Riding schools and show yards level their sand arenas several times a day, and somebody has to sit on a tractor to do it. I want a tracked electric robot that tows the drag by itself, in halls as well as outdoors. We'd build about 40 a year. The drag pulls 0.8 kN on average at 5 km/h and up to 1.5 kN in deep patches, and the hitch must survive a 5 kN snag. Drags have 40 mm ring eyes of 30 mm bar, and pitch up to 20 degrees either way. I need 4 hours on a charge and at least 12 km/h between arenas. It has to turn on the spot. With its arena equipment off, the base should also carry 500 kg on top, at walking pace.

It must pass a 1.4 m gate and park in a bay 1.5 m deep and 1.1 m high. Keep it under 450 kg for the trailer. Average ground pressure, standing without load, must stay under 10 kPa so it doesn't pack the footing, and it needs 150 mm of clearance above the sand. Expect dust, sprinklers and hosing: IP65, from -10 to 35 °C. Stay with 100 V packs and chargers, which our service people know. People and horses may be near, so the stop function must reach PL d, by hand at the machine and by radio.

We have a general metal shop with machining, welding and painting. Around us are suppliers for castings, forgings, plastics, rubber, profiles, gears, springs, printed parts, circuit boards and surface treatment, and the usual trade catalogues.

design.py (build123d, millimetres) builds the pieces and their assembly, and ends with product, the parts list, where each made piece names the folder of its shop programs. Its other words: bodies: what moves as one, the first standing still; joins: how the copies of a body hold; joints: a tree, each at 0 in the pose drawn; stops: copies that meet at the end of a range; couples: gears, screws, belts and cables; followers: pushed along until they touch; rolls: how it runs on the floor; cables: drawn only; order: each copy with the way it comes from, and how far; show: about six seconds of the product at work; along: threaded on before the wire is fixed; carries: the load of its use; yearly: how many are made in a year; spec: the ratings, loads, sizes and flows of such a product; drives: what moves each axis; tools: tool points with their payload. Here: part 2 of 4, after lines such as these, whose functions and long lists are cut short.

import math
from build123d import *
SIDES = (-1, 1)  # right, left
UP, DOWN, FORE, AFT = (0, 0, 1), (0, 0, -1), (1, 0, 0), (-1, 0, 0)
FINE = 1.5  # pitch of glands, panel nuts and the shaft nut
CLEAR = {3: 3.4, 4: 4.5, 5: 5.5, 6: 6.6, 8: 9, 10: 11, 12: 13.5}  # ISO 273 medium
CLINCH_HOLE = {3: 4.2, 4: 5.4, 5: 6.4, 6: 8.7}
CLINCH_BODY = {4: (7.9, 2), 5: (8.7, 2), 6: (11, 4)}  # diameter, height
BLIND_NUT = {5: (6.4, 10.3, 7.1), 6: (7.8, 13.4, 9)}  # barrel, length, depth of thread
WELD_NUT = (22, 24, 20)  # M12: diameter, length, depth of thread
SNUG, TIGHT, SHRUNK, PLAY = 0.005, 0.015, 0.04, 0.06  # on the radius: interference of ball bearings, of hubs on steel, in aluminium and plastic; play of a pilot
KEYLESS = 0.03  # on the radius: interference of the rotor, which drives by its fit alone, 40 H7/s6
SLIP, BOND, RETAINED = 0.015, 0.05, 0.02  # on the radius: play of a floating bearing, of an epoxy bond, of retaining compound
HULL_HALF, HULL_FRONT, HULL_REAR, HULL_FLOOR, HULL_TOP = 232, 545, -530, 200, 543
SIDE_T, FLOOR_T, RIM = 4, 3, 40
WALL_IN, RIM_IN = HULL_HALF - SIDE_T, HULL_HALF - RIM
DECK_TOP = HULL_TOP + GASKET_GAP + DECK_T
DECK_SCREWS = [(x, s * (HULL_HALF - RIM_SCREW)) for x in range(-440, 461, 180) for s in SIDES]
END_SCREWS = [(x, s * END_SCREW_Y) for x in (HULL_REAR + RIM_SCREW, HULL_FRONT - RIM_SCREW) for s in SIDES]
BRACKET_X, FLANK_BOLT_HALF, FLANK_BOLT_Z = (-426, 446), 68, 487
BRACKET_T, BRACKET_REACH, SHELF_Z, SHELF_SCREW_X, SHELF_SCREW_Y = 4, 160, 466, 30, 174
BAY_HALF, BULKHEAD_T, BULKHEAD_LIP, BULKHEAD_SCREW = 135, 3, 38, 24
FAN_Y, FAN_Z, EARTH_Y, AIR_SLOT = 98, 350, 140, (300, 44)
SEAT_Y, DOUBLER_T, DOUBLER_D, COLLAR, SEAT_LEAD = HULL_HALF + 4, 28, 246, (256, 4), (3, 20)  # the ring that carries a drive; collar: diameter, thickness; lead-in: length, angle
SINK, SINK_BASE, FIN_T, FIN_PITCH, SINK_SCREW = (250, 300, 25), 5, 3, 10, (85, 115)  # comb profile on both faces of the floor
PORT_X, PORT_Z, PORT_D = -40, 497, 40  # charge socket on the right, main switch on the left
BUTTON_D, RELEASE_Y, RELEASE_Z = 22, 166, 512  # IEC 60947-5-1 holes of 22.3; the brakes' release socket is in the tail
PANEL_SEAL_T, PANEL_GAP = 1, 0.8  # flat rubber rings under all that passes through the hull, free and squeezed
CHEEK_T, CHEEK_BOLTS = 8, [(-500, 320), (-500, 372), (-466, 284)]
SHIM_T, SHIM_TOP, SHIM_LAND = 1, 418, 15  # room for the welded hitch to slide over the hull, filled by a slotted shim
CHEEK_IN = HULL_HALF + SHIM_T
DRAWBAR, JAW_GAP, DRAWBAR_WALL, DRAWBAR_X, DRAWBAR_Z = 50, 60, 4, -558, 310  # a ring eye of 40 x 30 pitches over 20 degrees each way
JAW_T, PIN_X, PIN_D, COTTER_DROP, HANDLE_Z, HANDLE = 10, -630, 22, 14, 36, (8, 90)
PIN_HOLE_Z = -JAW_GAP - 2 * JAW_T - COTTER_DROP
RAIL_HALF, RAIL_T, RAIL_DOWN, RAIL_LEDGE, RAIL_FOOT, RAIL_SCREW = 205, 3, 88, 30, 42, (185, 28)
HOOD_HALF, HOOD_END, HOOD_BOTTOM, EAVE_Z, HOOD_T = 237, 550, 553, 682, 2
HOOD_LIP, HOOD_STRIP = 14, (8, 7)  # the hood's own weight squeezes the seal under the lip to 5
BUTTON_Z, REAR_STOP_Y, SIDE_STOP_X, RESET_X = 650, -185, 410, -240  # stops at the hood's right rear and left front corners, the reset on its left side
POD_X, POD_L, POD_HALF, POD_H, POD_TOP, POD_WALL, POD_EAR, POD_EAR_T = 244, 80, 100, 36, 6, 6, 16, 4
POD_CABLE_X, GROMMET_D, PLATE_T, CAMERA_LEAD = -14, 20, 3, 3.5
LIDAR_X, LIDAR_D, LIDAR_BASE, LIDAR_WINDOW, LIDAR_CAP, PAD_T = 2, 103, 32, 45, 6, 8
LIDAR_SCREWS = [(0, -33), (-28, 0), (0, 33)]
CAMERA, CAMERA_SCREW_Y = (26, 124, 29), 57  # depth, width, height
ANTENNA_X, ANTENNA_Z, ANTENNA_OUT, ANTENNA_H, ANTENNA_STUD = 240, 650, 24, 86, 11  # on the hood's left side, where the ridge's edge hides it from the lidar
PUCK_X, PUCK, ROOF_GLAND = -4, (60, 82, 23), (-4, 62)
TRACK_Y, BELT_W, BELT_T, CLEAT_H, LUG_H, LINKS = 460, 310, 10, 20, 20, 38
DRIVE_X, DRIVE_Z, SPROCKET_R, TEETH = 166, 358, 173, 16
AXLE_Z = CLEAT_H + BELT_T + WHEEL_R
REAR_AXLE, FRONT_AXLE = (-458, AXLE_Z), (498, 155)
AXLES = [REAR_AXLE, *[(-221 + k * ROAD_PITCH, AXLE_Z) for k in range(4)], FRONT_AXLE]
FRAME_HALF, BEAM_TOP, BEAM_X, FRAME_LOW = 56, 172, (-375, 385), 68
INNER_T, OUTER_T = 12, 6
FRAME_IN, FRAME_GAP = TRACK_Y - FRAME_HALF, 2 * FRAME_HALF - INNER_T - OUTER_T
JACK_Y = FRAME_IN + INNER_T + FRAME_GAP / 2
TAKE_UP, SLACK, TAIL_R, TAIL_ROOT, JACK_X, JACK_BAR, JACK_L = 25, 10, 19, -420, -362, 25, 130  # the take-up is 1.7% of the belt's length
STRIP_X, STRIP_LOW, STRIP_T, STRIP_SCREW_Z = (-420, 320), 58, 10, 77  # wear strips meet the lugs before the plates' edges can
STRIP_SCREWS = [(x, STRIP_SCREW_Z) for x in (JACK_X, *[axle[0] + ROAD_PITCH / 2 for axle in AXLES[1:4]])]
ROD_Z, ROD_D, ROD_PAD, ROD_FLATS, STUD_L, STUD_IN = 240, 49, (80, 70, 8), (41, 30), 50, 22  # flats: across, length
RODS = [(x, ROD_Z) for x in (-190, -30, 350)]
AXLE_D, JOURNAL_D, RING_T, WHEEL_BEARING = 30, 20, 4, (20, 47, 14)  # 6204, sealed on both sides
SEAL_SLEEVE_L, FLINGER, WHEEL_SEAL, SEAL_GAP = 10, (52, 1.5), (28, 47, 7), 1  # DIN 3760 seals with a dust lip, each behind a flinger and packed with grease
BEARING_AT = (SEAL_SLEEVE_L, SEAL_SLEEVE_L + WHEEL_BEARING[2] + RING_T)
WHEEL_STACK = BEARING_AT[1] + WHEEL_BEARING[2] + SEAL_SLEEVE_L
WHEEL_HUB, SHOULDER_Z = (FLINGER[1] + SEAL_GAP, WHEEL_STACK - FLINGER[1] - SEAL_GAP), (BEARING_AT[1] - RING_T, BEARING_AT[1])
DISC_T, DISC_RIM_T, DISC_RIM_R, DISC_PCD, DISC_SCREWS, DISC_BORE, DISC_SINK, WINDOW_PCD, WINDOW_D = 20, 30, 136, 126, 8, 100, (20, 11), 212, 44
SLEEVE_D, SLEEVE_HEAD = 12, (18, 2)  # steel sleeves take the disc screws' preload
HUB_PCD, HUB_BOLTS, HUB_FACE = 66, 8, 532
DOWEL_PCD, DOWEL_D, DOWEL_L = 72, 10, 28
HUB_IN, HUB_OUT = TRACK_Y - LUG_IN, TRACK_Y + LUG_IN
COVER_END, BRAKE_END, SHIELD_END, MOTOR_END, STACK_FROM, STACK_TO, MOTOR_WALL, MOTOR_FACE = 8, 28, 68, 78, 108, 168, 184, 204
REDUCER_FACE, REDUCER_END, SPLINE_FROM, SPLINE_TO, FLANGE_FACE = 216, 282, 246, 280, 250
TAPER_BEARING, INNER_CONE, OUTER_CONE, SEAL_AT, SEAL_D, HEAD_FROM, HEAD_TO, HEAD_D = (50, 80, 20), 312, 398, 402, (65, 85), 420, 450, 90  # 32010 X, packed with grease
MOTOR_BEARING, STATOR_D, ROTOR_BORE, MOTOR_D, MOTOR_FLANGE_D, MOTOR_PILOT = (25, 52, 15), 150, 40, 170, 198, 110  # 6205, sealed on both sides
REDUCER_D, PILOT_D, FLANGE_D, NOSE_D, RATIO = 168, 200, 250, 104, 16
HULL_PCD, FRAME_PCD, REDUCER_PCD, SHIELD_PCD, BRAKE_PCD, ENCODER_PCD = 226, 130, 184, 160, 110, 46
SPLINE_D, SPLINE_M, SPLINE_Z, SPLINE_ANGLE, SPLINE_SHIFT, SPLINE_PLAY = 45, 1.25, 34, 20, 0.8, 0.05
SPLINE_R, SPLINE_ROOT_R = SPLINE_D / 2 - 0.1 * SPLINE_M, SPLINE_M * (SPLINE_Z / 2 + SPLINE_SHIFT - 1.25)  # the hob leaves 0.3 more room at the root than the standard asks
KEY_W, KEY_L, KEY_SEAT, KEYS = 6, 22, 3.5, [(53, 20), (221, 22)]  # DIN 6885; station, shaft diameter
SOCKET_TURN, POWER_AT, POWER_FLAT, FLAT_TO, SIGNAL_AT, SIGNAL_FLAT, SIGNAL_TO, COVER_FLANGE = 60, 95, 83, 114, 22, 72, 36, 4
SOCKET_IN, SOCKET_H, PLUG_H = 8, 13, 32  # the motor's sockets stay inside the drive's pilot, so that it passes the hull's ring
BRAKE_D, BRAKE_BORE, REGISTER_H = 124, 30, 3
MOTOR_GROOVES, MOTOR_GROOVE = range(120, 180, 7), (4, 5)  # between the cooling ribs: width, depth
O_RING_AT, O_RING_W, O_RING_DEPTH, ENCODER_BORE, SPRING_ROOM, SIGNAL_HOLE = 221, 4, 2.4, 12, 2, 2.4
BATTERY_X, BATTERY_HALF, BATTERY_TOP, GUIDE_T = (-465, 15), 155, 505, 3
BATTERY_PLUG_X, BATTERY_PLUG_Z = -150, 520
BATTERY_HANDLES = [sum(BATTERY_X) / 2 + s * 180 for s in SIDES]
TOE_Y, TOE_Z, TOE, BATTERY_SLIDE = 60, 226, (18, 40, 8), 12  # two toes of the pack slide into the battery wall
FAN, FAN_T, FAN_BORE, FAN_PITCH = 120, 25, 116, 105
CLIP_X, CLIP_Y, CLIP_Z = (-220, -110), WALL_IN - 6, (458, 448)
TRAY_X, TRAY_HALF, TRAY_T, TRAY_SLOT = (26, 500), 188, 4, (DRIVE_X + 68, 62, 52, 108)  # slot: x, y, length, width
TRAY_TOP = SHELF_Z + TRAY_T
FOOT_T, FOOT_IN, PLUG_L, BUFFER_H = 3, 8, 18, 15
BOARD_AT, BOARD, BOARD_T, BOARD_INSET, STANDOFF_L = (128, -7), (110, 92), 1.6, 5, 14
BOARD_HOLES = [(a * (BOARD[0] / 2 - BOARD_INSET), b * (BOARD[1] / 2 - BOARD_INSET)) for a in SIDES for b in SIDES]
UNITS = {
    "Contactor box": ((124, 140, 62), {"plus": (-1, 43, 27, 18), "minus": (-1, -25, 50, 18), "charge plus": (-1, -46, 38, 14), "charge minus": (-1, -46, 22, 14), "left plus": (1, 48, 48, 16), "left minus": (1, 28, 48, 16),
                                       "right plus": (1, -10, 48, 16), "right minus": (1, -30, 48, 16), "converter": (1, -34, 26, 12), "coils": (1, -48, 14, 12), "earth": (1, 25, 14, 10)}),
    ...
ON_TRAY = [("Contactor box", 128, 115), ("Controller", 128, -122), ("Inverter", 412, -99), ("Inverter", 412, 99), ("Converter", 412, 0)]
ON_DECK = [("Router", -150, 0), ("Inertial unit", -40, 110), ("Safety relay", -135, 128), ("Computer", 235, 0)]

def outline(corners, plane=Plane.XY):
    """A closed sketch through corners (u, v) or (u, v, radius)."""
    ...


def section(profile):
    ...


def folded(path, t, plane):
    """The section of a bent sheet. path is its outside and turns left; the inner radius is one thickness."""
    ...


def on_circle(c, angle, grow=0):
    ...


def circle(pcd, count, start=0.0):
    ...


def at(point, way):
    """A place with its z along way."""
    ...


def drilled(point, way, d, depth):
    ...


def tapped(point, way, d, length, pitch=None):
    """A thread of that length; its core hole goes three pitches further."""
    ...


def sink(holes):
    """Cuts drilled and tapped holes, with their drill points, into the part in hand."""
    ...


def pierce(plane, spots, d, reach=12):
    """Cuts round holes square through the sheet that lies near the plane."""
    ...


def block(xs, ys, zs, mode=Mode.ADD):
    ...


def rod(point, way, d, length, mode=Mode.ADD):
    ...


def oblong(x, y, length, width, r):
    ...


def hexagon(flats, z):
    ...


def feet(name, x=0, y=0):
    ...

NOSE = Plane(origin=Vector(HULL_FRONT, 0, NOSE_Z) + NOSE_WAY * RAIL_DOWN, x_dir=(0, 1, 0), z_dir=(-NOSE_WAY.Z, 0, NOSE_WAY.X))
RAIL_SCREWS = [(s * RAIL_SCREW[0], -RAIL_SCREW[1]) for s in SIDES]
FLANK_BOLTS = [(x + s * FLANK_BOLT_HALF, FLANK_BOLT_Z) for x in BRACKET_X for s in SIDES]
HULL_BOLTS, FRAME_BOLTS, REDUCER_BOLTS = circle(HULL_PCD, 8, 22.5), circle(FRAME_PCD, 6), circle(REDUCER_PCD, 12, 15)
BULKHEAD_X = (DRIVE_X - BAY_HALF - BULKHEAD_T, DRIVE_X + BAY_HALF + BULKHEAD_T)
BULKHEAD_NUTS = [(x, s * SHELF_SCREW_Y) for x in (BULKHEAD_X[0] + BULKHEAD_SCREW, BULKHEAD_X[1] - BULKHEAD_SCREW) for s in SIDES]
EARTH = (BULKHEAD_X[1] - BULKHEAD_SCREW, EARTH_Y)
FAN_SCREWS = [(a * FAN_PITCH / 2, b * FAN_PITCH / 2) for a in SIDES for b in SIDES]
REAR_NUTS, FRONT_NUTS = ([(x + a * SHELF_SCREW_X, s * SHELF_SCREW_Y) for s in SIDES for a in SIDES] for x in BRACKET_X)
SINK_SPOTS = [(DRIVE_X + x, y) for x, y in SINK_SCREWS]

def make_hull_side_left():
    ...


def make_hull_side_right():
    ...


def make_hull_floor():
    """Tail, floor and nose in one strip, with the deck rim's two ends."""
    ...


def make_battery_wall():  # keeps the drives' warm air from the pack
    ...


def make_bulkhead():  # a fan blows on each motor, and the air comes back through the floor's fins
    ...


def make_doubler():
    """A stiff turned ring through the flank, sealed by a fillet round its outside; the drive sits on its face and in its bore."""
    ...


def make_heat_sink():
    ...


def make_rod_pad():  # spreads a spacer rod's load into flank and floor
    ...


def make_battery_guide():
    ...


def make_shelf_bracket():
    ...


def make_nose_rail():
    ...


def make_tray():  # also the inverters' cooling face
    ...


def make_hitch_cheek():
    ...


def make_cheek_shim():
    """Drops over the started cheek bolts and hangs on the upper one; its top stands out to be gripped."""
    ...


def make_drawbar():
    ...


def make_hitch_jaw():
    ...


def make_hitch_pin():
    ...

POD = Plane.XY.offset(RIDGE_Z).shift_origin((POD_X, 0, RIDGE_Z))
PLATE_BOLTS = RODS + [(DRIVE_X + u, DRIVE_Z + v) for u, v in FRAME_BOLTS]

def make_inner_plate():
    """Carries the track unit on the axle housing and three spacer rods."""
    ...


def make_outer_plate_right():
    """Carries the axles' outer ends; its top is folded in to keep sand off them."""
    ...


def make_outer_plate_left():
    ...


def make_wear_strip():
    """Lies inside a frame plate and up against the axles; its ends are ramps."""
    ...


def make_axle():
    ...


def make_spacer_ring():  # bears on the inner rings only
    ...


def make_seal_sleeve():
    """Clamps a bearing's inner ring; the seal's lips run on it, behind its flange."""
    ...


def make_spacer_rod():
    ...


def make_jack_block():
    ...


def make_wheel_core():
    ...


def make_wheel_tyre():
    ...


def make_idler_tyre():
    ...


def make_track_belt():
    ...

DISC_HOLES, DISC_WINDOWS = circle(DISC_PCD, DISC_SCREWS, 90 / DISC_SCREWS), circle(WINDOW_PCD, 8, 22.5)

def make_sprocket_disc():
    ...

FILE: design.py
HUB_RING, DOWELS = circle(HUB_PCD, HUB_BOLTS, 22.5), circle(DOWEL_PCD, 2)
DRIVE_HUB = [(HEAD_D / 2, HUB_IN - 12, 0.5), (DISC_BORE / 2 - 0.1, HUB_IN - 12, 1), (DISC_BORE / 2 - 0.1, HUB_IN), (77, HUB_IN, 1), (77, HUB_OUT, 1), (DISC_BORE / 2 - 0.1, HUB_OUT), (DISC_BORE / 2 - 0.1, HUB_OUT + DISC_T, 1),
             (45, HUB_OUT + DISC_T), (45, HUB_FACE, 1.5), (20, HUB_FACE, 1), (20, HEAD_TO), (HEAD_D / 2, HEAD_TO)]
HUB_HOLES = [*[drilled((*p, HUB_FACE), DOWN, CLEAR[10], HUB_FACE - HEAD_TO + 1) for p in HUB_RING], *[tapped((x, s * y, HUB_OUT), DOWN, 8, HUB_OUT - HUB_IN + 3) for x, y in DISC_HOLES for s in SIDES],
             *[drilled((*p, HEAD_TO), UP, DOWEL_D + 0.2, DOWEL_L / 2 + 1) for p in DOWELS]]


def make_drive_hub():
    with BuildPart() as hub:
        revolve(section(DRIVE_HUB))
        sink(HUB_HOLES)
    return hub.part


# ---------------------------------------------------------------- drive

SEAT_R, CUP_R = TAPER_BEARING[0] / 2, TAPER_BEARING[1] / 2
CONE_SEAT, CUP_SEAT, HEAD_R, RUN_OUT_R, RELIEF_R = SEAT_R + TIGHT, CUP_R - SHRUNK, HEAD_D / 2 - PLAY, 19, SEAT_R - 1.2
NUT_THREAD, NUT_RELIEF = (296, INNER_CONE - 2), 4
OUTPUT_SHAFT = [(0, SPLINE_FROM), (SPLINE_R, SPLINE_FROM, 1), (SPLINE_R, SPLINE_TO), (RUN_OUT_R, SPLINE_TO), (RUN_OUT_R, NUT_THREAD[0]), (SEAT_R, NUT_THREAD[0], 1.2), (SEAT_R, NUT_THREAD[1]), (RELIEF_R, NUT_THREAD[1]),
                (RELIEF_R, NUT_THREAD[1] + NUT_RELIEF), (CONE_SEAT, NUT_THREAD[1] + NUT_RELIEF), (CONE_SEAT, OUTER_CONE), (SEAL_D[0] / 2, OUTER_CONE, 1), (SEAL_D[0] / 2, HEAD_FROM, 1), (HEAD_R, HEAD_FROM, 0.5), (HEAD_R, HEAD_TO, 1), (0, HEAD_TO)]
HEAD_HOLES = [tapped((*p, HEAD_TO), DOWN, 10, 20.5) for p in HUB_RING]
DOWEL_HOLES = [drilled((*p, HEAD_TO), DOWN, DOWEL_D, DOWEL_L / 2 + 1) for p in DOWELS]


def spline_teeth(z, inner, outer, play):
    """The outline of the involute spline between two radii, a tooth on +x; play thins the tooth."""
    pitch, angle = SPLINE_M * SPLINE_Z / 2, math.radians(SPLINE_ANGLE)
    thickness = math.pi * SPLINE_M / 2 + 2 * SPLINE_SHIFT * SPLINE_M * math.tan(angle) - play
    involute = lambda a: math.tan(a) - a
    half = lambda r: thickness / (2 * pitch) + involute(angle) - involute(math.acos(pitch * math.cos(angle) / r))
    radii = [inner, (inner + outer) / 2, outer]
    with BuildSketch(Plane.XY.offset(z)) as sketch:
        with BuildLine():
            flanks = [[on_circle((0, 0, r), math.tau * k / SPLINE_Z + s * half(r)) for r in radii[::-s]] for k in range(SPLINE_Z) for s in SIDES]
            for k, flank in enumerate(flanks):
                Line(flanks[k - 1][-1], flank[0])
                ThreePointArc(*flank)
        make_face()
    return sketch.sketch


def make_output_shaft():
    with BuildPart() as shaft:
        revolve(section(OUTPUT_SHAFT))
        gaps = outline(oblong(0, 0, 4 * SPLINE_R, 4 * SPLINE_R, 0), Plane.XY.offset(SPLINE_FROM)).cut(spline_teeth(SPLINE_FROM, SPLINE_ROOT_R, SPLINE_R + 0.1, SPLINE_PLAY))
        extrude(gaps, SPLINE_TO - SPLINE_FROM, mode=Mode.SUBTRACT)
        sink(HEAD_HOLES + DOWEL_HOLES)
    return shaft.part


HOUSING_END, PILOT_R, CUP_STOPS = FRAME_IN + INNER_T, PILOT_D / 2 - 0.2, (INNER_CONE + TAPER_BEARING[2], OUTER_CONE - TAPER_BEARING[2])
HOUSING_SKIN = [(99.5, FLANGE_FACE + 3), (97.5, FLANGE_FACE + 7), (96.5, 290), (80.5, 325), (78, FRAME_IN)]  # left as cast
AXLE_HOUSING = [(REDUCER_D / 2, REDUCER_FACE, 1), (PILOT_R, REDUCER_FACE, 1.5), (PILOT_R, O_RING_AT), (PILOT_D / 2 - O_RING_DEPTH, O_RING_AT), (PILOT_D / 2 - O_RING_DEPTH, O_RING_AT + O_RING_W), (PILOT_R, O_RING_AT + O_RING_W),
                (PILOT_R, SEAT_Y), (FLANGE_D / 2, SEAT_Y, 1), (FLANGE_D / 2, FLANGE_FACE, 1), (102.5, FLANGE_FACE), *HOUSING_SKIN, (NOSE_D / 2, FRAME_IN), (NOSE_D / 2, HOUSING_END, 1),
                (SEAL_D[1] / 2, HOUSING_END, 1), (SEAL_D[1] / 2, SEAL_AT), (CUP_SEAT, SEAL_AT, 1), (CUP_SEAT, CUP_STOPS[1]), (CUP_R - 4, CUP_STOPS[1]), (CUP_R - 4, CUP_STOPS[0]), (CUP_SEAT, CUP_STOPS[0]), (CUP_SEAT, INNER_CONE + 3),
                (CUP_R + 6, INNER_CONE - 3), (CUP_R + 6, INNER_CONE - 12), (REDUCER_D / 2, REDUCER_END + 2)]
HOUSING_HOLES = [*[drilled((*p, SEAT_Y), UP, CLEAR[10], FLANGE_FACE - SEAT_Y + 1) for p in HULL_BOLTS], *[tapped((*p, REDUCER_FACE), UP, 6, 15) for p in REDUCER_BOLTS], *[tapped((*p, FRAME_IN), DOWN, 12, 27) for p in FRAME_BOLTS]]


def make_axle_housing():
    with BuildPart() as housing:
        revolve(section(AXLE_HOUSING))
        sink(HOUSING_HOLES)
    return housing.part


SHIELD_SCREWS, BRAKE_SCREWS, ENCODER_SCREWS = circle(SHIELD_PCD, 6, 30), circle(BRAKE_PCD, 3, 60), circle(ENCODER_PCD, 2, 90)
MOTOR_SEAT, STATOR_SEAT, FRONT_BEARING, REAR_BEARING = MOTOR_BEARING[1] / 2 - SNUG, STATOR_D / 2 + BOND, MOTOR_WALL, SHIELD_END + 4
FLOATING_SEAT, SPRING_SEAT = MOTOR_BEARING[1] / 2 + SLIP, REAR_BEARING - SPRING_ROOM
MOTOR_HOUSING = [(STATOR_SEAT, MOTOR_END, 1), (MOTOR_D / 2, MOTOR_END, 0.5), (MOTOR_D / 2, MOTOR_FACE - 10), (MOTOR_FLANGE_D / 2, MOTOR_FACE - 10, 0.5), (MOTOR_FLANGE_D / 2, MOTOR_FACE, 0.5), (MOTOR_PILOT / 2 - PLAY, MOTOR_FACE),
                 (MOTOR_PILOT / 2 - PLAY, MOTOR_FACE + 3, 0.5), (MOTOR_SEAT - 3, MOTOR_FACE + 3), (MOTOR_SEAT - 3, FRONT_BEARING + MOTOR_BEARING[2]), (MOTOR_SEAT, FRONT_BEARING + MOTOR_BEARING[2]), (MOTOR_SEAT, MOTOR_WALL, 0.5),
                 (STATOR_D / 2 - 2, MOTOR_WALL), (STATOR_D / 2 - 2, STACK_TO), (STATOR_SEAT, STACK_TO)]
MOTOR_HOLES = [*[drilled((*p, MOTOR_FACE), DOWN, CLEAR[6], 11) for p in REDUCER_BOLTS], *[tapped((*p, MOTOR_END), UP, 5, 13) for p in SHIELD_SCREWS], tapped((POWER_FLAT, 0, POWER_AT), AFT, 25, 12, FINE)]


def make_motor_housing():
    with BuildPart() as housing:
        revolve(section(MOTOR_HOUSING))
        width, depth = MOTOR_GROOVE
        for z in MOTOR_GROOVES:
            revolve(section([(MOTOR_D / 2 - depth, z), (MOTOR_D, z), (MOTOR_D, z + width), (MOTOR_D / 2 - depth, z + width)]), mode=Mode.SUBTRACT)
        block((POWER_FLAT, MOTOR_D), (-30, 30), (MOTOR_END, FLAT_TO), Mode.SUBTRACT)
        sink(MOTOR_HOLES)
    return housing.part


COVER_R, COVER_WALL = 74, 3
REGISTER = (BRAKE_D / 2 + 0.02, COVER_R - COVER_WALL - PLAY)  # a lip that centres the brake inside it and the cover outside it
END_SHIELD = [(FLOATING_SEAT - 4, SHIELD_END), (REGISTER[0], SHIELD_END), (REGISTER[0], SHIELD_END - REGISTER_H, 0.5), (REGISTER[1], SHIELD_END - REGISTER_H, 0.5), (REGISTER[1], SHIELD_END),
              (MOTOR_D / 2, SHIELD_END, 0.5), (MOTOR_D / 2, MOTOR_END, 0.5), (STATOR_SEAT - PLAY, MOTOR_END), (STATOR_SEAT - PLAY, MOTOR_END + 4, 0.5), (36, MOTOR_END + 4),
              (36, REAR_BEARING + MOTOR_BEARING[2] + 1, 1), (FLOATING_SEAT, REAR_BEARING + MOTOR_BEARING[2] + 1, 0.5), (FLOATING_SEAT, SPRING_SEAT), (FLOATING_SEAT - 4, SPRING_SEAT)]
SHIELD_HOLES = [*[drilled((*p, SHIELD_END), UP, CLEAR[5], 11) for p in SHIELD_SCREWS], *[tapped((*p, SHIELD_END), UP, 6, 16) for p in BRAKE_SCREWS]]


def make_end_shield():
    with BuildPart() as shield:
        revolve(section(END_SHIELD))
        sink(SHIELD_HOLES)
    return shield.part


JOURNAL_R, ROTOR_SEAT, SHOULDERS = MOTOR_BEARING[0] / 2 + SNUG, ROTOR_BORE / 2 + KEYLESS, (REAR_BEARING + MOTOR_BEARING[2], FRONT_BEARING)
MOTOR_SHAFT = [(0, 15), (ENCODER_BORE / 2 - RETAINED, 15, 0.5), (ENCODER_BORE / 2 - RETAINED, BRAKE_END), (KEYS[0][1] / 2 - RETAINED, BRAKE_END, 0.5), (KEYS[0][1] / 2 - RETAINED, SHIELD_END - 2), (JOURNAL_R, SHIELD_END - 2, 0.5), (JOURNAL_R, SHOULDERS[0]), (16, SHOULDERS[0]), (16, STACK_FROM - 2),
               (ROTOR_SEAT, STACK_FROM - 2, 1), (ROTOR_SEAT, STACK_TO), (24, STACK_TO), (24, STACK_TO + 6), (16, STACK_TO + 6), (16, SHOULDERS[1]), (JOURNAL_R, SHOULDERS[1]), (JOURNAL_R, MOTOR_FACE - 2, 0.5),
               (KEYS[1][1] / 2 - 0.01, MOTOR_FACE - 2), (KEYS[1][1] / 2 - 0.01, 236, 1), (0, 236)]


def key_sketch(z, d):
    """The plan of a key on the floor of its seat."""
    with BuildSketch(Plane.YZ.offset(d / 2 - KEY_SEAT)) as sketch:
        with Locations((0, z)):
            SlotOverall(KEY_L, KEY_W, rotation=90)
    return sketch.sketch


def make_motor_shaft():
    with BuildPart() as shaft:
        revolve(section(MOTOR_SHAFT))
        for key in KEYS:
            extrude(key_sketch(*key), KEY_W, mode=Mode.SUBTRACT)
    return shaft.part


BRAKE_COVER = [(0, COVER_END), (COVER_R, COVER_END, 1.5), (COVER_R, SHIELD_END - COVER_FLANGE), (MOTOR_D / 2, SHIELD_END - COVER_FLANGE, 0.5), (MOTOR_D / 2, SHIELD_END, 0.5), (COVER_R - COVER_WALL, SHIELD_END, 0.5),
               (COVER_R - COVER_WALL, SIGNAL_TO + 8), (65, SIGNAL_TO + 2), (65, COVER_END + COVER_WALL, 1), (0, COVER_END + COVER_WALL)]
COVER_HOLES = [*[drilled((*p, SHIELD_END), DOWN, CLEAR[5], COVER_FLANGE + 1) for p in SHIELD_SCREWS], tapped((SIGNAL_FLAT, 0, SIGNAL_AT), AFT, 16, 12, FINE)]


def make_brake_cover():
    with BuildPart() as cover:
        revolve(section(BRAKE_COVER))
        block((SIGNAL_FLAT, MOTOR_D), (-30, 30), (COVER_END, SIGNAL_TO), Mode.SUBTRACT)
        sink(COVER_HOLES)
    return cover.part


# ---------------------------------------------------------------- bought parts

def turned(profile):
    with BuildPart() as part:
        revolve(section(profile))
    return part.part


def ring(inner, outer, low, high):
    return turned([(inner / 2, low), (outer / 2, low), (outer / 2, high), (inner / 2, high)])


def shank(d, length):
    return [(0, -length), (d / 2, -length, min(0.6, 0.12 * d)), (d / 2, 0)]


def make_cap_screw(d, length):
    head, key = {3: (5.5, 2.5), 4: (7, 3), 5: (8.5, 4), 6: (10, 5), 8: (13, 6), 10: (16, 8)}[d]
    with BuildPart() as screw:
        revolve(section([*shank(d, length), (head / 2, 0), (head / 2, d, d / 11), (0, d)]))
        extrude(hexagon(key, 0.45 * d), d, mode=Mode.SUBTRACT)
    return screw.part


def make_button_screw(d, length):
    head, high, key = {4: (7.6, 2.2, 2.5), 6: (10.5, 3.3, 4)}[d]
    with BuildPart() as screw:
        revolve(section([*shank(d, length), (head / 2, 0), (head / 2, 0.15 * high), (0.42 * head, 0.55 * high), (0.25 * head, high), (0, high)]))
        extrude(hexagon(key, 0.4 * high), high, mode=Mode.SUBTRACT)
    return screw.part


def make_hex_bolt(d, length):
    flats, high = {10: (16, 6.4), 12: (18, 7.5)}[d]
    with BuildPart() as bolt:
        extrude(hexagon(flats, 0), high)
        revolve(section([(0, 0), (flats * 0.6, 0), (flats * 0.6, high, flats * 0.1), (0, high)]), mode=Mode.INTERSECT)
        revolve(section([*shank(d, length), (0, 0)]))
    return bolt.part


def make_nut(d, flats, high, insert=0):
    with BuildPart() as nut:
        extrude(hexagon(flats, 0), high)
        if insert:
            rod((0, 0, high), UP, 0.9 * flats, insert)
        pierce(Plane.XY, [(0, 0)], d, 2 * high)
    return nut.part


def make_clinch_nut(d, blind=False):
    body, high = CLINCH_BODY[d]
    end = [(d / 2, high)]
    if blind:
        barrel, length, depth = BLIND_NUT[d]
        end = [(barrel / 2, high), (barrel / 2, length, 0.5), (0, length), (0, depth), (d / 2, depth)]
    return turned([(d / 2, -0.9), (CLINCH_HOLE[d] / 2, -0.9), (CLINCH_HOLE[d] / 2, 0), (body / 2, 0), (body / 2, high), *end])


def make_weld_nut():
    d, (body, length, depth) = 12, WELD_NUT
    return turned([(d / 2, 0), (body / 2, 0), (body / 2, length, 1.5), (0, length), (0, depth), (d / 2, depth)])


def make_gland(d, bore):
    flats, high = {12: (15, 22), 16: (19, 25)}[d]
    with BuildPart() as gland:
        revolve(section([(0, -8), (d / 2, -8), (d / 2, 0), (flats * 0.4, 0), (flats * 0.4, 5.5), (flats * 0.55, 5.5), (flats * 0.55, high, flats * 0.15), (0, high)]))
        extrude(hexagon(flats, 0), 3.5)
        pierce(Plane.XY, [(0, 0)], bore, high)
    return gland.part


def make_motor_socket(d, coupling):
    """Screws into a thread of d; the plug's nut goes on the coupling thread."""
    r = coupling / 2
    return turned([(0, -SOCKET_IN), (d / 2, -SOCKET_IN, 0.6), (d / 2, 0), (r + 3, 0), (r + 3, 4), (r, 4), (r, SOCKET_H, 0.6), (0, SOCKET_H)])


def make_motor_plug(coupling):
    r = coupling / 2
    return turned([(r, 5), (r + 3, 5, 0.5), (r + 3, 18, 0.5), (r, 18), (r, PLUG_H, 1.5), (0, PLUG_H), (0, SOCKET_H), (r, SOCKET_H)])


def make_wave_spring():
    r, t = MOTOR_BEARING[1] / 2, 0.5
    wave = [(k * r / 2, (k % 2) * (SPRING_ROOM + 0.2 - t)) for k in range(-2, 3)]
    with BuildPart() as spring:
        extrude(outline(wave + [(x, z + t) for x, z in wave[::-1]], Plane.XZ), r, both=True)
        revolve(section([(r - 4, -1), (r - 0.3, -1), (r - 0.3, 4), (r - 4, 4)]), mode=Mode.INTERSECT)
    return spring.part


def make_bearing_rings(bore, outside, width, race=0):
    """Inner ring with the balls, and outer ring; race is how deep the balls run in it."""
    split = lambda r, half: [(r, 0), *[(r, width / 2 - half), (r + race, width / 2 - half), (r + race, width / 2 + half), (r, width / 2 + half)] * (race > 0), (r, width)]
    return turned([(bore / 2, width), (bore / 2, 0), *split(bore / 2 + 4.3, 2)]), turned([(outside / 2, width), (outside / 2, 0), *split(bore / 2 + 4.6, 2.05)])


def make_taper_rings():
    """Cone with rollers, and cup; the cone's back is at z = 0."""
    width = TAPER_BEARING[2]
    return turned([(SEAT_R, 0), (36.5, 0), (32.5, width), (SEAT_R, width)]), turned([(35.8, 4.5), (CUP_R, 4.5), (CUP_R, width), (32.7, width)])


def make_shaft_nut():
    with BuildPart() as nut:
        revolve(section([(SEAT_R, -11), (35, -11, 0.5), (35, -2), (31, 0), (SEAT_R, 0)]))
        with PolarLocations(35, 4):
            Box(5, 6, 30, mode=Mode.SUBTRACT)
    return nut.part


def make_disc_sleeve():
    r, neck = SLEEVE_D / 2 + SHRUNK, DISC_T - DISC_SINK[1]
    return turned([(4.2, 0), (r, 0, 0.4), (r, neck), (SLEEVE_HEAD[0] / 2, neck), (SLEEVE_HEAD[0] / 2, neck + SLEEVE_HEAD[1]), (4.2, neck + SLEEVE_HEAD[1])])


def make_o_ring():
    with BuildPart() as o_ring:
        Torus(98.8, 1.5)
    return o_ring.part


def make_key():
    with BuildPart() as key:
        extrude(key_sketch(0, 2 * KEY_SEAT), KEY_W)
    return key.part


def keyed(profile, d):
    """A bought hub with a DIN 6885 keyway through it."""
    with BuildPart() as hub:
        revolve(section(profile))
        block((0, d / 2 + 2.8), (-KEY_W / 2, KEY_W / 2), (0, REDUCER_END), Mode.SUBTRACT)
    return hub.part


def make_stator():
    bore, turns = 50, (STACK_FROM - 14, STACK_TO + 13)
    return turned([(bore, STACK_FROM), (bore + 3, STACK_FROM), (bore + 3, turns[0], 4), (68, turns[0], 4), (68, STACK_FROM), (STATOR_D / 2, STACK_FROM), (STATOR_D / 2, STACK_TO), (68, STACK_TO), (68, turns[1], 4), (bore + 3, turns[1], 4), (bore + 3, STACK_TO), (bore, STACK_TO)])


def make_brake_body():
    """Magnet and armature, with the steel friction plate that lies on the end shield."""
    with BuildPart() as brake:
        revolve(section([(BRAKE_BORE / 2, BRAKE_END), (BRAKE_D / 2, BRAKE_END, 1), (BRAKE_D / 2, SHIELD_END), (24, SHIELD_END), (24, SHIELD_END - 1.5), (48, SHIELD_END - 1.5), (48, SHIELD_END - 8), (19.5, SHIELD_END - 8), (19.5, BRAKE_END + 11), (BRAKE_BORE / 2, BRAKE_END + 11)]))
        pierce(Plane.XY.offset(BRAKE_END), BRAKE_SCREWS, CLEAR[6], SHIELD_END)
        for p in ENCODER_SCREWS:
            rod((*p, BRAKE_END), UP, 3, 10, Mode.SUBTRACT)
    return brake.part


def make_brake_rotor():
    r = KEYS[0][1] / 2
    return keyed([(r, BRAKE_END + 12), (19, BRAKE_END + 12), (19, SHIELD_END - 7.7), (47, SHIELD_END - 7.7), (47, SHIELD_END - 2), (r, SHIELD_END - 2)], 2 * r)


def make_encoder_head():
    """Its spigot centres it in the brake's bore."""
    spigot = BRAKE_BORE / 2 - 0.02
    with BuildPart() as head:
        revolve(section([(12.5, BRAKE_END - 12), (29, BRAKE_END - 12, 1), (29, BRAKE_END), (spigot, BRAKE_END), (spigot, BRAKE_END + REGISTER_H, 0.5), (12.5, BRAKE_END + REGISTER_H)]))
        pierce(Plane.XY.offset(BRAKE_END), ENCODER_SCREWS, CLEAR[3])
    return head.part


def make_reducer_case():
    with BuildPart() as case:
        revolve(section([(MOTOR_PILOT / 2, MOTOR_FACE), (MOTOR_FLANGE_D / 2, MOTOR_FACE, 0.5), (MOTOR_FLANGE_D / 2, REDUCER_FACE, 0.5), (REDUCER_D / 2 - 0.03, REDUCER_FACE), (REDUCER_D / 2 - 0.03, REDUCER_FACE + 12), (REDUCER_D / 2 - 1, REDUCER_FACE + 13),
                         (REDUCER_D / 2 - 1, REDUCER_END, 2), (32.1, REDUCER_END), (32.1, REDUCER_END - 7), (70, REDUCER_END - 7), (70, REDUCER_FACE + 1), (18.1, REDUCER_FACE + 1), (18.1, MOTOR_FACE + 4), (MOTOR_PILOT / 2, MOTOR_FACE + 4)]))
        pierce(Plane.XY.offset(REDUCER_FACE), REDUCER_BOLTS, CLEAR[6])
    return case.part


def make_reducer_sun():
    r = KEYS[1][1] / 2
    return keyed([(r, MOTOR_FACE + 4.5, 0.5), (18, MOTOR_FACE + 4.5), (18, REDUCER_FACE + 1.2), (22, REDUCER_FACE + 1.2), (22, 241), (r, 241)], 2 * r)


def make_reducer_carrier():
    with BuildPart() as carrier:
        revolve(section([(22.3, REDUCER_FACE + 1.2), (69.7, REDUCER_FACE + 1.2), (69.7, REDUCER_END - 7.2), (32, REDUCER_END - 7.2), (32, REDUCER_END), (0, REDUCER_END), (0, 241.2), (22.3, 241.2)]))
        extrude(spline_teeth(SPLINE_FROM - 1, SPLINE_D / 2 - SPLINE_M, SPLINE_D / 2, 0), REDUCER_END - SPLINE_FROM + 1, mode=Mode.SUBTRACT)
    return carrier.part


def make_unit(name):
    """A sealed electronic unit on four feet, with cooling fins and keyed sockets."""
    (length, width, high), sockets = UNITS[name]
    with BuildPart() as unit:
        extrude(outline(oblong(0, 0, length, width, 4)), high)
        for x, y in feet(name):
            block((x - FOOT_IN, x + FOOT_IN), (y - FOOT_IN, y + FOOT_IN), (FOOT_T, high), Mode.SUBTRACT)
        pierce(Plane.XY, feet(name), CLEAR[5])
        if name in ("Inverter", "Converter", "Computer"):
            with Locations((0, 0, high)), GridLocations(10, 0, int(length / 10) - 4, 1):
                Box(6, width, 12, mode=Mode.SUBTRACT)
        for end, y, z, d in sockets.values():
            rod((end * (length / 2 - 2 * FOOT_IN), y, z), (end, 0, 0), d, PLUG_L + 2 * FOOT_IN)
            block((end * length / 2, end * (length / 2 + PLUG_L)), (y - 1, y + 1), (z, z + d / 2 + 1))
    return unit.part

def make_battery():
    rear, front = BATTERY_X
    foot = HULL_FLOOR + FLOOR_T + GUIDE_T
    with BuildPart() as battery:
        extrude(outline(oblong(0, (foot + BATTERY_TOP) / 2, 2 * BATTERY_HALF, BATTERY_TOP - foot, 8), Plane.YZ.offset(rear)), front - rear)
        block((rear, BRACKET_X[0] + SHELF_SCREW_X + 16), (-TRAY_HALF, TRAY_HALF), (SHELF_Z, SHELF_Z + 4))
        for s in SIDES:
            extrude(outline(oblong(front + TOE[0] / 2 - 2, TOE_Z, TOE[0] + 4, TOE[2], 1.5), Plane.XZ.offset(s * TOE_Y)), TOE[1] / 2, both=True)
        pierce(Plane.XY.offset(SHELF_Z), REAR_NUTS, 7)
        block((BATTERY_PLUG_X - 35, BATTERY_PLUG_X + 35), (-45, 45), (BATTERY_TOP, BATTERY_PLUG_Z + 13))
        for x in BATTERY_HANDLES:
            extrude(folded([(60, BATTERY_TOP), (60, BATTERY_TOP + 32), (-60, BATTERY_TOP + 32), (-60, BATTERY_TOP)], 6, Plane.YZ.offset(x)), 10, both=True)
    return battery.part


def make_stop_button():
    return turned([(0, -48), (BUTTON_D / 2, -48, 1), (BUTTON_D / 2, 0), (15, 0), (15, 10), (9, 10), (9, 18), (20, 18), (20, 30, 5), (0, 32)])


def make_reset_button():
    return turned([(0, -30), (BUTTON_D / 2, -30, 1), (BUTTON_D / 2, 0), (15, 0), (15, 9, 1.5), (11, 9), (11, 11, 1), (0, 11)])


def make_release_socket():
    return turned([(0, -48), (BUTTON_D / 2, -48, 1), (BUTTON_D / 2, 0), (15, 0), (15, 4), (13, 4), (13, 14, 1.5), (0, 14)])


def make_main_switch():
    with BuildPart() as switch:
        revolve(section([(0, -50), (PORT_D / 2, -50, 1), (PORT_D / 2, 0), (30, 0), (30, 8, 2), (18, 8), (18, 18), (0, 18)]))
        extrude(outline(oblong(0, 0, 56, 12, 5), Plane.XY.offset(12)), 22)
    return switch.part


def make_charge_socket():
    with BuildPart() as socket:
        extrude(outline(oblong(0, 0, 64, 48, 5)), 20)
        chamfer(socket.edges().group_by(Axis.Z)[-1], 3)
        rod((0, 0, 0), DOWN, PORT_D, 50)
    return socket.part


def make_breather():
    with BuildPart() as vent:
        revolve(section([(3, -10), (6, -10, 0.6), (6, 0), (7.5, 0), (7.5, 9, 1), (0, 9), (0, 3), (3, 3)]))
        extrude(hexagon(17, 0), 3)
        rod((0, 0, 0), UP, 6, 3, Mode.SUBTRACT)
    return vent.part


def make_buffer():
    return turned([*shank(5, 8), (10, 0), (10, BUFFER_H), (2.5, BUFFER_H), (2.5, BUFFER_H - 9), (0, BUFFER_H - 9)])


def make_spring_cotter():
    with BuildPart() as cotter:
        with BuildLine():
            FilletPolyline((-24, 0), (46, 0), (46, 20), (30, 20), (13, 7), (0, 15.4), (-13, 7), (-24, 15), radius=6)
        with BuildSketch(Plane.YZ.offset(-24)):
            Circle(2)
        sweep()
    return cotter.part


def make_hood_seal():
    (wide, thick), side, end = HOOD_STRIP, HOOD_HALF - HOOD_LIP, HOOD_END - HOOD_LIP
    with BuildPart() as seal:
        extrude(outline(oblong(0, 0, 2 * (end + wide), 2 * (side + wide), 0)), -thick)
        extrude(outline(oblong(0, 0, 2 * end, 2 * side, 0)), -thick, mode=Mode.SUBTRACT)
    return seal.part


def make_fan():
    with BuildPart() as fan:
        extrude(outline(oblong(0, 0, FAN, FAN, 6)), FAN_T)
        pierce(Plane.XY, [(0, 0)], FAN_BORE, FAN_T)
        pierce(Plane.XY, FAN_SCREWS, CLEAR[4], FAN_T)
        rod((0, 0, 0), UP, 44, FAN_T - 1)
        with Locations((0, 0, 1.5)), PolarLocations(40, 4):
            Box(38, 5, 3)
        with Locations((0, 0, 14)), PolarLocations(37, 7):
            Box(36, 22, 1.5, rotation=(40, 0, 0))
    return fan.part


def make_edge_guard():
    _, _, length, width = TRAY_SLOT
    with BuildPart() as guard:
        for grow, low, high in ((0, 0, TRAY_T), (4, -1.5, 0), (4, TRAY_T, TRAY_T + 1.5)):
            extrude(outline(oblong(0, 0, length + 2 * grow, width + 2 * grow, 10 + grow), Plane.XY.offset(low)), high - low)
        extrude(outline(oblong(0, 0, length - 3, width - 3, 8.5)), 2 * TRAY_T, both=True, mode=Mode.SUBTRACT)
    return guard.part


def make_cable_clip():
    """For two leads; its adhesive face lies on z = 0."""
    apart, high = CLIP_Z[0] - CLIP_Z[1], WALL_IN - CLIP_Y
    with BuildPart() as clip:
        extrude(outline(oblong(0, 0, 20, 26, 2)), 2)
        block((-5, 5), (-10, 10), (0, high + 4.5))
        for s in SIDES:
            rod((-5, s * apart / 2, high), FORE, 5.2, 10, Mode.SUBTRACT)
            block((-5, 5), (s * apart / 2 - 1.8, s * apart / 2 + 1.8), (high, high + 5), Mode.SUBTRACT)
    return clip.part


def make_ring_lug():
    with BuildPart() as lug:
        rod((0, 0, 0), UP, 12, 1)
        block((-12, 0), (-2.5, 2.5), (0, 1))
        rod((-8, 0, 3), AFT, 5.6, 10)
        pierce(Plane.XY, [(0, 0)], 6.4)
    return lug.part


def make_lidar_base():
    r = LIDAR_D / 2
    with BuildPart() as base:
        revolve(section([(0, 0), (r, 0, 1), (r, LIDAR_BASE, 1), (r - 5, LIDAR_BASE), (r - 5, 16), (6, 16), (6, 4), (0, 4)]))
        rod((2 - r, 0, 14), AFT, 13, 12)
        for p in LIDAR_SCREWS:
            rod((*p, 0), UP, 4, 9, Mode.SUBTRACT)
    return base.part


def make_lidar_rotor():
    top = LIDAR_BASE + LIDAR_WINDOW - 0.2
    with BuildPart() as rotor:
        revolve(section([(0, 4.1), (5.95, 4.1), (5.95, 18), (44, 18), (44, top), (0, top)]))
        block((36, 45), (-30, 30), (LIDAR_BASE, top), Mode.SUBTRACT)
    return rotor.part


def make_camera():
    depth, width, high = CAMERA
    with BuildPart() as camera:
        extrude(outline(oblong(0, -high / 2, width, high, 2), Plane.YZ), depth / 2, both=True)
        for y in (-47, -12, 47):
            rod((depth / 2, y, -high / 2), AFT, 12, 1.5, Mode.SUBTRACT)
        for s in SIDES:
            rod((0, s * CAMERA_SCREW_Y, 0), DOWN, 4, 8, Mode.SUBTRACT)
    return camera.part


def make_rod_antenna():
    """An elbow antenna; its stud points to -y."""
    with BuildPart() as antenna:
        revolve(Pos(0, ANTENNA_OUT) * section([(0, -8), (6.5, -8, 2), (6.5, 22), (7.5, 26), (7.5, 46), (5, 66), (4, ANTENNA_H, 1.5), (0, ANTENNA_H)]), Axis((0, ANTENNA_OUT, 0), UP))
        rod((0, 0, 0), (0, 1, 0), 11, ANTENNA_OUT)
        rod((0, 0, 0), (0, -1, 0), 6, ANTENNA_STUD)
    return antenna.part


def make_puck_antenna():
    with BuildPart() as puck:
        extrude(outline(oblong(0, 0, *PUCK[:2], 14)), PUCK[2])
        fillet(puck.edges().group_by(Axis.Z)[-1], 8)
        rod((0, 0, 0), DOWN, 12, 12)
    return puck.part


def make_grommet():
    """Closed, but for a tight hole for the camera's lead."""
    r = GROMMET_D / 2
    with BuildPart() as grommet:
        revolve(section([(0, -HOOD_T - 3), (r - 0.5, -HOOD_T - 3), (r + 0.8, -HOOD_T), (r, -HOOD_T), (r, 0), (r + 3, 0), (r + 3, 2, 1), (0, 2)]))
        pierce(Plane.XY, [(0, 0)], CAMERA_LEAD)
    return grommet.part


# ---------------------------------------------------------------- places

def flank(s, x, z, y, way=1):
    """On side s, y from the centre plane, pointing outward (way 1) or inward."""
    return at((x, s * y, z), (0, s * way, 0))


def upright(spots, z, way=UP):
    return [at((*p, z), way) for p in spots]


def bolted(places, spots, z, way=1):
    return [place * at((*p, z), (0, 0, way)) for place in places for p in spots]


def flat(s, y, t):
    """A plate drawn in side view, from y to y + t off the centre plane."""
    return Plane.XZ.offset(y if s < 0 else -y - t).location


DRIVES = [flank(s, DRIVE_X, DRIVE_Z, 0) for s in SIDES]
MOTORS = [place * Rot(Z=-s * SOCKET_TURN) for s, place in zip(SIDES, DRIVES)]
WHEEL_WAYS = [(s, k, way) for s in SIDES for k in range(len(AXLES)) for way in (1, -1)]
WHEELS = [flank(s, *AXLES[k], TRACK_Y + way * FRAME_HALF, way) for s, k, way in WHEEL_WAYS]
DISCS = [place * face for place in DRIVES for face in (at((0, 0, HUB_OUT), UP), at((0, 0, HUB_IN), DOWN))]
CONES = [place * face for place in DRIVES for face in (at((0, 0, INNER_CONE), UP), at((0, 0, OUTER_CONE), DOWN))]
MOTOR_BEARINGS = [place * Pos(Z=z) for place in MOTORS for z in (FRONT_BEARING, REAR_BEARING)]
LIDAR = POD.location * Pos(LIDAR_X, 0, POD_H + PAD_T)
TRAY_FEET, DECK_FEET, BUFFERS = [p for u in ON_TRAY for p in feet(*u)], [p for u in ON_DECK[:-1] for p in feet(*u)], feet(*ON_DECK[-1])
STANDOFFS = [(BOARD_AT[0] + u, BOARD_AT[1] + v) for u, v in BOARD_HOLES]
UNIT_AT = [(*u, TRAY_TOP) for u in ON_TRAY] + [(*u, DECK_TOP + BUFFER_H * (u[0] == "Computer")) for u in ON_DECK]
FRAME_SEATS = [flank(s, *p, HOUSING_END) for s in SIDES for p in PLATE_BOLTS]
ROD_SEATS = [flank(s, *p, WALL_IN - ROD_PAD[2], -1) for s in SIDES for p in RODS]
BLOCK_SEATS = [flank(s, JACK_X, AXLE_Z, TRACK_Y + way * FRAME_HALF, way) for s in SIDES for way in (1, -1)]
PORTS, RELEASE_AT = [flank(s, PORT_X, PORT_Z, HULL_HALF) for s in SIDES], at((HULL_REAR, RELEASE_Y, RELEASE_Z), AFT)
BUTTONS = [at((-HOOD_END, REAR_STOP_Y, BUTTON_Z), AFT), *[flank(1, x, BUTTON_Z, HOOD_HALF) for x in (SIDE_STOP_X, RESET_X)]]
SINKS = [at((DRIVE_X, 0, HULL_FLOOR), DOWN), at((DRIVE_X, 0, HULL_FLOOR + FLOOR_T), UP)]
POWER_SOCKETS, SIGNAL_SOCKETS = ([place * at((r, 0, z), FORE) for place in MOTORS] for r, z in ((POWER_FLAT, POWER_AT), (SIGNAL_FLAT, SIGNAL_AT)))
STRIP_WAYS = [(s, way, t) for s in SIDES for way, t in ((1, OUTER_T), (-1, INNER_T))]
ON_SEAL, FANS = Pos(Z=PANEL_GAP), [at((BULKHEAD_X[1], s * FAN_Y, FAN_Z), FORE) for s in SIDES]
JAW_TOP, JACK_HEAD = DRAWBAR_Z + JAW_GAP / 2 + JAW_T, REAR_AXLE[0] + AXLE_D / 2 + JACK_L


def units(name):
    shape = make_unit(name)
    return [Pos(*u[1:]) * shape for u in UNIT_AT if u[0] == name]


def copies(shape, places):
    return [place * shape for place in places]


if __name__ == "__main__":
    wheel_inner, wheel_outer = make_bearing_rings(*WHEEL_BEARING)
    motor_inner, motor_outer = make_bearing_rings(*MOTOR_BEARING, race=1.5)
    cone, cup = make_taper_rings()
    clinch_5, clinch_6, blind_6 = make_clinch_nut(5), make_clinch_nut(6), make_clinch_nut(6, blind=True)
    washer_10, washer_12, lock_6 = ring(10.5, 20, 0, 2), ring(13, 24, 0, 2.5), make_nut(6, 10, 5.2, 1.8)
    assembly = Compound(children=[
        Location() * make_hull_floor(),  # Hull floor-1
        Location() * make_hull_side_right(),  # Hull side right-1
        Location() * make_hull_side_left(),  # Hull side left-1
        Pos(BULKHEAD_X[0]) * make_battery_wall(),  # Battery wall-1
        Pos(BULKHEAD_X[1]) * Rot(Z=180) * make_bulkhead(),  # Bulkhead-1
        *copies(make_doubler(), DRIVES),  # Doubler
        *copies(make_heat_sink(), SINKS),  # Heat sink
        *copies(ring(6.4, 11, 0, 1), upright(SINK_SPOTS, HULL_FLOOR - SINK_BASE, DOWN)),  # Sink washer
        *copies(make_cap_screw(6, 25), upright(SINK_SPOTS, HULL_FLOOR - SINK_BASE - 1, DOWN)),  # Sink screw
        *copies(lock_6, upright(SINK_SPOTS, HULL_FLOOR + FLOOR_T + SINK_BASE)),  # Sink nut
        *copies(make_rod_pad(), [Pos(x, 0, z) * flat(s, WALL_IN - ROD_PAD[2], ROD_PAD[2]) for s in SIDES for x, z in RODS]),  # Rod pad
        *copies(make_battery_guide(), [Pos(sum(BATTERY_X) / 2, s * (BATTERY_HALF + GUIDE_T + 1), HULL_FLOOR + FLOOR_T) * Rot(Z=90 - 90 * s) for s in SIDES]),  # Battery guide
        *copies(blind_6, upright(DECK_SCREWS, HULL_TOP - SIDE_T, DOWN) + upright(END_SCREWS, HULL_TOP - FLOOR_T, DOWN)),  # Rim nut
        *copies(clinch_6, upright([*BULKHEAD_NUTS, EARTH], SHELF_Z - BULKHEAD_T, DOWN)),  # Bulkhead nut
        *copies(make_clinch_nut(4), bolted(FANS, FAN_SCREWS, -BULKHEAD_T, -1)),  # Fan nut
        *copies(make_shelf_bracket(), [Pos(x) * Rot(Z=90 - 90 * s) for x in BRACKET_X for s in SIDES]),  # Shelf bracket
        *copies(clinch_6, upright(REAR_NUTS + FRONT_NUTS, SHELF_Z - BRACKET_T, DOWN)),  # Bracket nut
        *copies(washer_10, [flank(s, *p, HULL_HALF) for s in SIDES for p in FLANK_BOLTS]),  # Flank washer
        *copies(make_hex_bolt(10, 25), [flank(s, *p, HULL_HALF + 2) for s in SIDES for p in FLANK_BOLTS]),  # Flank bolt
        *copies(make_nut(10, 16, 8.4, 3), [flank(s, *p, WALL_IN - BRACKET_T, -1) for s in SIDES for p in FLANK_BOLTS]),  # Flank nut
        NOSE.location * make_nose_rail(),  # Nose rail-1
        *copies(blind_6, bolted([NOSE.location], RAIL_SCREWS, -FLOOR_T, -1)),  # Rail nut
        *copies(make_button_screw(6, 12), bolted([NOSE.location], RAIL_SCREWS, RAIL_T)),  # Rail screw
        *copies(make_hitch_cheek(), [flat(s, CHEEK_IN, CHEEK_T) for s in SIDES]),  # Hitch cheek
        Pos(DRAWBAR_X, 0, DRAWBAR_Z) * make_drawbar(),  # Drawbar-1
        *copies(make_hitch_jaw(), [Pos(PIN_X, 0, z) for z in (JAW_TOP - JAW_T, JAW_TOP - JAW_GAP - 2 * JAW_T)]),  # Hitch jaw
        Pos(PIN_X, 0, JAW_TOP) * Rot(Z=90) * make_hitch_pin(),  # Hitch pin-1
        Pos(PIN_X, 0, JAW_TOP + PIN_HOLE_Z) * Rot(Z=90) * make_spring_cotter(),  # Spring cotter-1
        at((PIN_X, HANDLE[1] / -2, JAW_TOP + HANDLE_Z), (0, 1, 0)) * turned([(2.5, 0), (HANDLE[0] / 2, 0, 0.8), (HANDLE[0] / 2, HANDLE[1], 0.8), (2.5, HANDLE[1])]),  # Pin handle-1
        *copies(make_cheek_shim(), [flat(s, HULL_HALF, SHIM_T) for s in SIDES]),  # Cheek shim
        *copies(ring(13.5, 44, 0, 4), [flank(s, *CHEEK_BOLTS[0], CHEEK_IN + CHEEK_T) for s in SIDES]),  # Cheek washer
        *copies(make_hex_bolt(12, 30), [flank(s, *p, CHEEK_IN + CHEEK_T + 4 * (p == CHEEK_BOLTS[0])) for s in SIDES for p in CHEEK_BOLTS]),  # Cheek bolt
        *copies(make_weld_nut(), [flank(s, *p, WALL_IN, -1) for s in SIDES for p in CHEEK_BOLTS]),  # Cheek nut
        *copies(make_axle_housing(), DRIVES),  # Axle housing
        *copies(make_o_ring(), [place * Pos(Z=O_RING_AT + O_RING_W / 2) for place in DRIVES]),  # Housing O-ring
        *copies(washer_10, bolted(DRIVES, HULL_BOLTS, FLANGE_FACE)),  # Housing washer
        *copies(make_cap_screw(10, 30), bolted(DRIVES, HULL_BOLTS, FLANGE_FACE + 2)),  # Housing bolt
        *copies(cone, CONES),  # Taper cone
        *copies(cup, CONES),  # Taper cup
        *copies(ring(*SEAL_D, SEAL_AT, SEAL_AT + 12), DRIVES),  # Cassette seal
        *copies(make_output_shaft(), DRIVES),  # Output shaft
        *copies(make_shaft_nut(), [place * Pos(Z=INNER_CONE) for place in DRIVES]),  # Shaft nut
        *copies(make_reducer_case(), MOTORS),  # Reducer case
        *copies(make_reducer_sun(), MOTORS),  # Reducer sun
        *copies(make_reducer_carrier(), DRIVES),  # Reducer carrier
        *copies(make_cap_screw(6, 35), bolted(MOTORS, REDUCER_BOLTS, MOTOR_FACE - 10, -1)),  # Reducer screw
        *copies(make_motor_housing(), MOTORS),  # Motor housing
        *copies(make_stator(), MOTORS),  # Stator
        *copies(ring(ROTOR_BORE, 98.6, STACK_FROM, STACK_TO), MOTORS),  # Rotor
        *copies(make_motor_shaft(), MOTORS),  # Motor shaft
        *copies(make_key(), [place * Pos(d / 2 - KEY_SEAT, 0, z) for place in MOTORS for z, d in KEYS]),  # Key
        *copies(motor_inner, MOTOR_BEARINGS),  # Motor bearing inner
        *copies(motor_outer, MOTOR_BEARINGS),  # Motor bearing outer
        *copies(make_wave_spring(), [place * Pos(Z=SPRING_SEAT) for place in MOTORS]),  # Wave spring
        *copies(make_end_shield(), MOTORS),  # End shield
        *copies(make_brake_body(), MOTORS),  # Brake body
        *copies(make_brake_rotor(), MOTORS),  # Brake rotor
        *copies(make_cap_screw(6, 50), bolted(MOTORS, BRAKE_SCREWS, BRAKE_END, -1)),  # Brake screw
        *copies(make_encoder_head(), MOTORS),  # Encoder head
        *copies(ring(ENCODER_BORE, 24, BRAKE_END - 11, BRAKE_END), MOTORS),  # Encoder ring
        *copies(make_cap_screw(3, 20), bolted(MOTORS, ENCODER_SCREWS, BRAKE_END - 12, -1)),  # Encoder screw
        *copies(make_brake_cover(), MOTORS),  # Brake cover
        *copies(make_cap_screw(5, 25), bolted(MOTORS, SHIELD_SCREWS, SHIELD_END - COVER_FLANGE, -1)),  # Shield screw
        *copies(make_motor_socket(25, 28), POWER_SOCKETS),  # Power socket
        *copies(make_motor_plug(28), POWER_SOCKETS),  # Power plug
        *copies(make_motor_socket(16, 16), SIGNAL_SOCKETS),  # Signal socket
        *copies(make_motor_plug(16), SIGNAL_SOCKETS),  # Signal plug
        *copies(turned([(0, 0), (DOWEL_D / 2, 0, 1), (DOWEL_D / 2, DOWEL_L, 1), (0, DOWEL_L)]), bolted(DRIVES, DOWELS, HEAD_TO - DOWEL_L / 2)),  # Hub dowel
        *copies(make_drive_hub(), DRIVES),  # Drive hub
        *copies(make_cap_screw(10, 100), bolted(DRIVES, HUB_RING, HUB_FACE)),  # Hub bolt
        *copies(make_sprocket_disc(), DISCS),  # Sprocket disc
        *copies(make_disc_sleeve(), bolted(DISCS, DISC_HOLES, 0)),  # Disc sleeve
        *copies(make_cap_screw(8, 25), bolted(DISCS, DISC_HOLES, DISC_T - DISC_SINK[1] + SLEEVE_HEAD[1])),  # Disc screw
        *copies(make_spacer_rod(), [flank(s, *p, HULL_HALF) for s in SIDES for p in RODS]),  # Spacer rod
        *copies(make_weld_nut(), ROD_SEATS),  # Rod nut
        *copies(turned([*shank(12, STUD_L), (0, 0)]), [flank(s, *p, HULL_HALF + STUD_IN) for s in SIDES for p in RODS]),  # Rod stud
        *copies(make_inner_plate(), [flat(s, FRAME_IN, INNER_T) for s in SIDES]),  # Inner plate
        Pos(Y=-TRACK_Y - FRAME_HALF) * make_outer_plate_right(),  # Outer plate right-1
        Pos(Y=TRACK_Y + FRAME_HALF) * make_outer_plate_left(),  # Outer plate left-1
        *copies(make_wear_strip(), [flat(s, TRACK_Y + way * (FRAME_HALF - t - STRIP_T / 2) - STRIP_T / 2, STRIP_T) for s, way, t in STRIP_WAYS]),  # Wear strip
        *copies(make_button_screw(6, 30), [flank(s, *p, TRACK_Y + way * FRAME_HALF, way) for s, way, t in STRIP_WAYS for p in STRIP_SCREWS]),  # Strip screw
        *copies(lock_6, [flank(s, *p, TRACK_Y + way * (FRAME_HALF - t - STRIP_T), -way) for s, way, t in STRIP_WAYS for p in STRIP_SCREWS]),  # Strip nut
        *copies(washer_12, FRAME_SEATS),  # Frame washer
        *copies(make_hex_bolt(12, 35), [place * Pos(Z=2.5) for place in FRAME_SEATS]),  # Frame bolt
        *copies(make_axle(), [flank(s, *p, TRACK_Y) for s in SIDES for p in AXLES]),  # Axle
        *copies(make_jack_block(), [flank(s, JACK_X, AXLE_Z, JACK_Y) for s in SIDES]),  # Jack block
        *copies(washer_10, BLOCK_SEATS),  # Block washer
        *copies(make_hex_bolt(10, 25), [place * Pos(Z=2) for place in BLOCK_SEATS]),  # Block bolt
        *copies(make_hex_bolt(12, JACK_L), [at((JACK_HEAD, s * JACK_Y, AXLE_Z), FORE) for s in SIDES]),  # Jack screw
        *copies(make_nut(12, 18, 10.8), [at((JACK_X + JACK_BAR / 2, s * JACK_Y, AXLE_Z), FORE) for s in SIDES]),  # Jack locknut
        *copies(make_wheel_core(), WHEELS),  # Wheel core
        *copies(make_wheel_tyre(), [place for place, (s, k, way) in zip(WHEELS, WHEEL_WAYS) if AXLES[k] != FRONT_AXLE]),  # Wheel tyre
        *copies(make_idler_tyre(), [place for place, (s, k, way) in zip(WHEELS, WHEEL_WAYS) if AXLES[k] == FRONT_AXLE]),  # Idler tyre
        *copies(wheel_inner, [place * Pos(Z=z) for place in WHEELS for z in BEARING_AT]),  # Wheel bearing inner
        *copies(wheel_outer, [place * Pos(Z=z) for place in WHEELS for z in BEARING_AT]),  # Wheel bearing outer
        *copies(make_spacer_ring(), [place * Pos(Z=SHOULDER_Z[0]) for place in WHEELS]),  # Spacer ring
        *copies(ring(*WHEEL_SEAL[:2], 0, WHEEL_SEAL[2]), [place * at((0, 0, z), way) for place in WHEELS for z, way in zip(WHEEL_HUB, (UP, DOWN))]),  # Wheel seal
        *copies(make_seal_sleeve(), [place * at((0, 0, z), way) for place in WHEELS for z, way in ((0, UP), (WHEEL_STACK, DOWN))]),  # Seal sleeve
        *copies(ring(10.5, 28, 0, 4), [place * Pos(Z=WHEEL_STACK) for place in WHEELS]),  # Axle washer
        *copies(make_hex_bolt(10, 20), [place * Pos(Z=WHEEL_STACK + 4) for place in WHEELS]),  # Axle bolt
        *copies(make_track_belt(), [Plane.XZ.offset(-s * TRACK_Y).location for s in SIDES]),  # Track belt
        *copies(make_fan(), FANS),  # Fan
        *copies(make_cap_screw(4, 30), bolted(FANS, FAN_SCREWS, FAN_T)),  # Fan screw
        *copies(make_cable_clip(), [flank(1, x, sum(CLIP_Z) / 2, WALL_IN, -1) for x in CLIP_X]),  # Cable clip
        Pos(*EARTH, SHELF_Z) * make_ring_lug(),  # Earth lug-1
        Pos(*EARTH, SHELF_Z + 1) * make_cap_screw(6, 10),  # Earth screw-1
        Pos(Z=SHELF_Z) * make_tray(),  # Tray-1
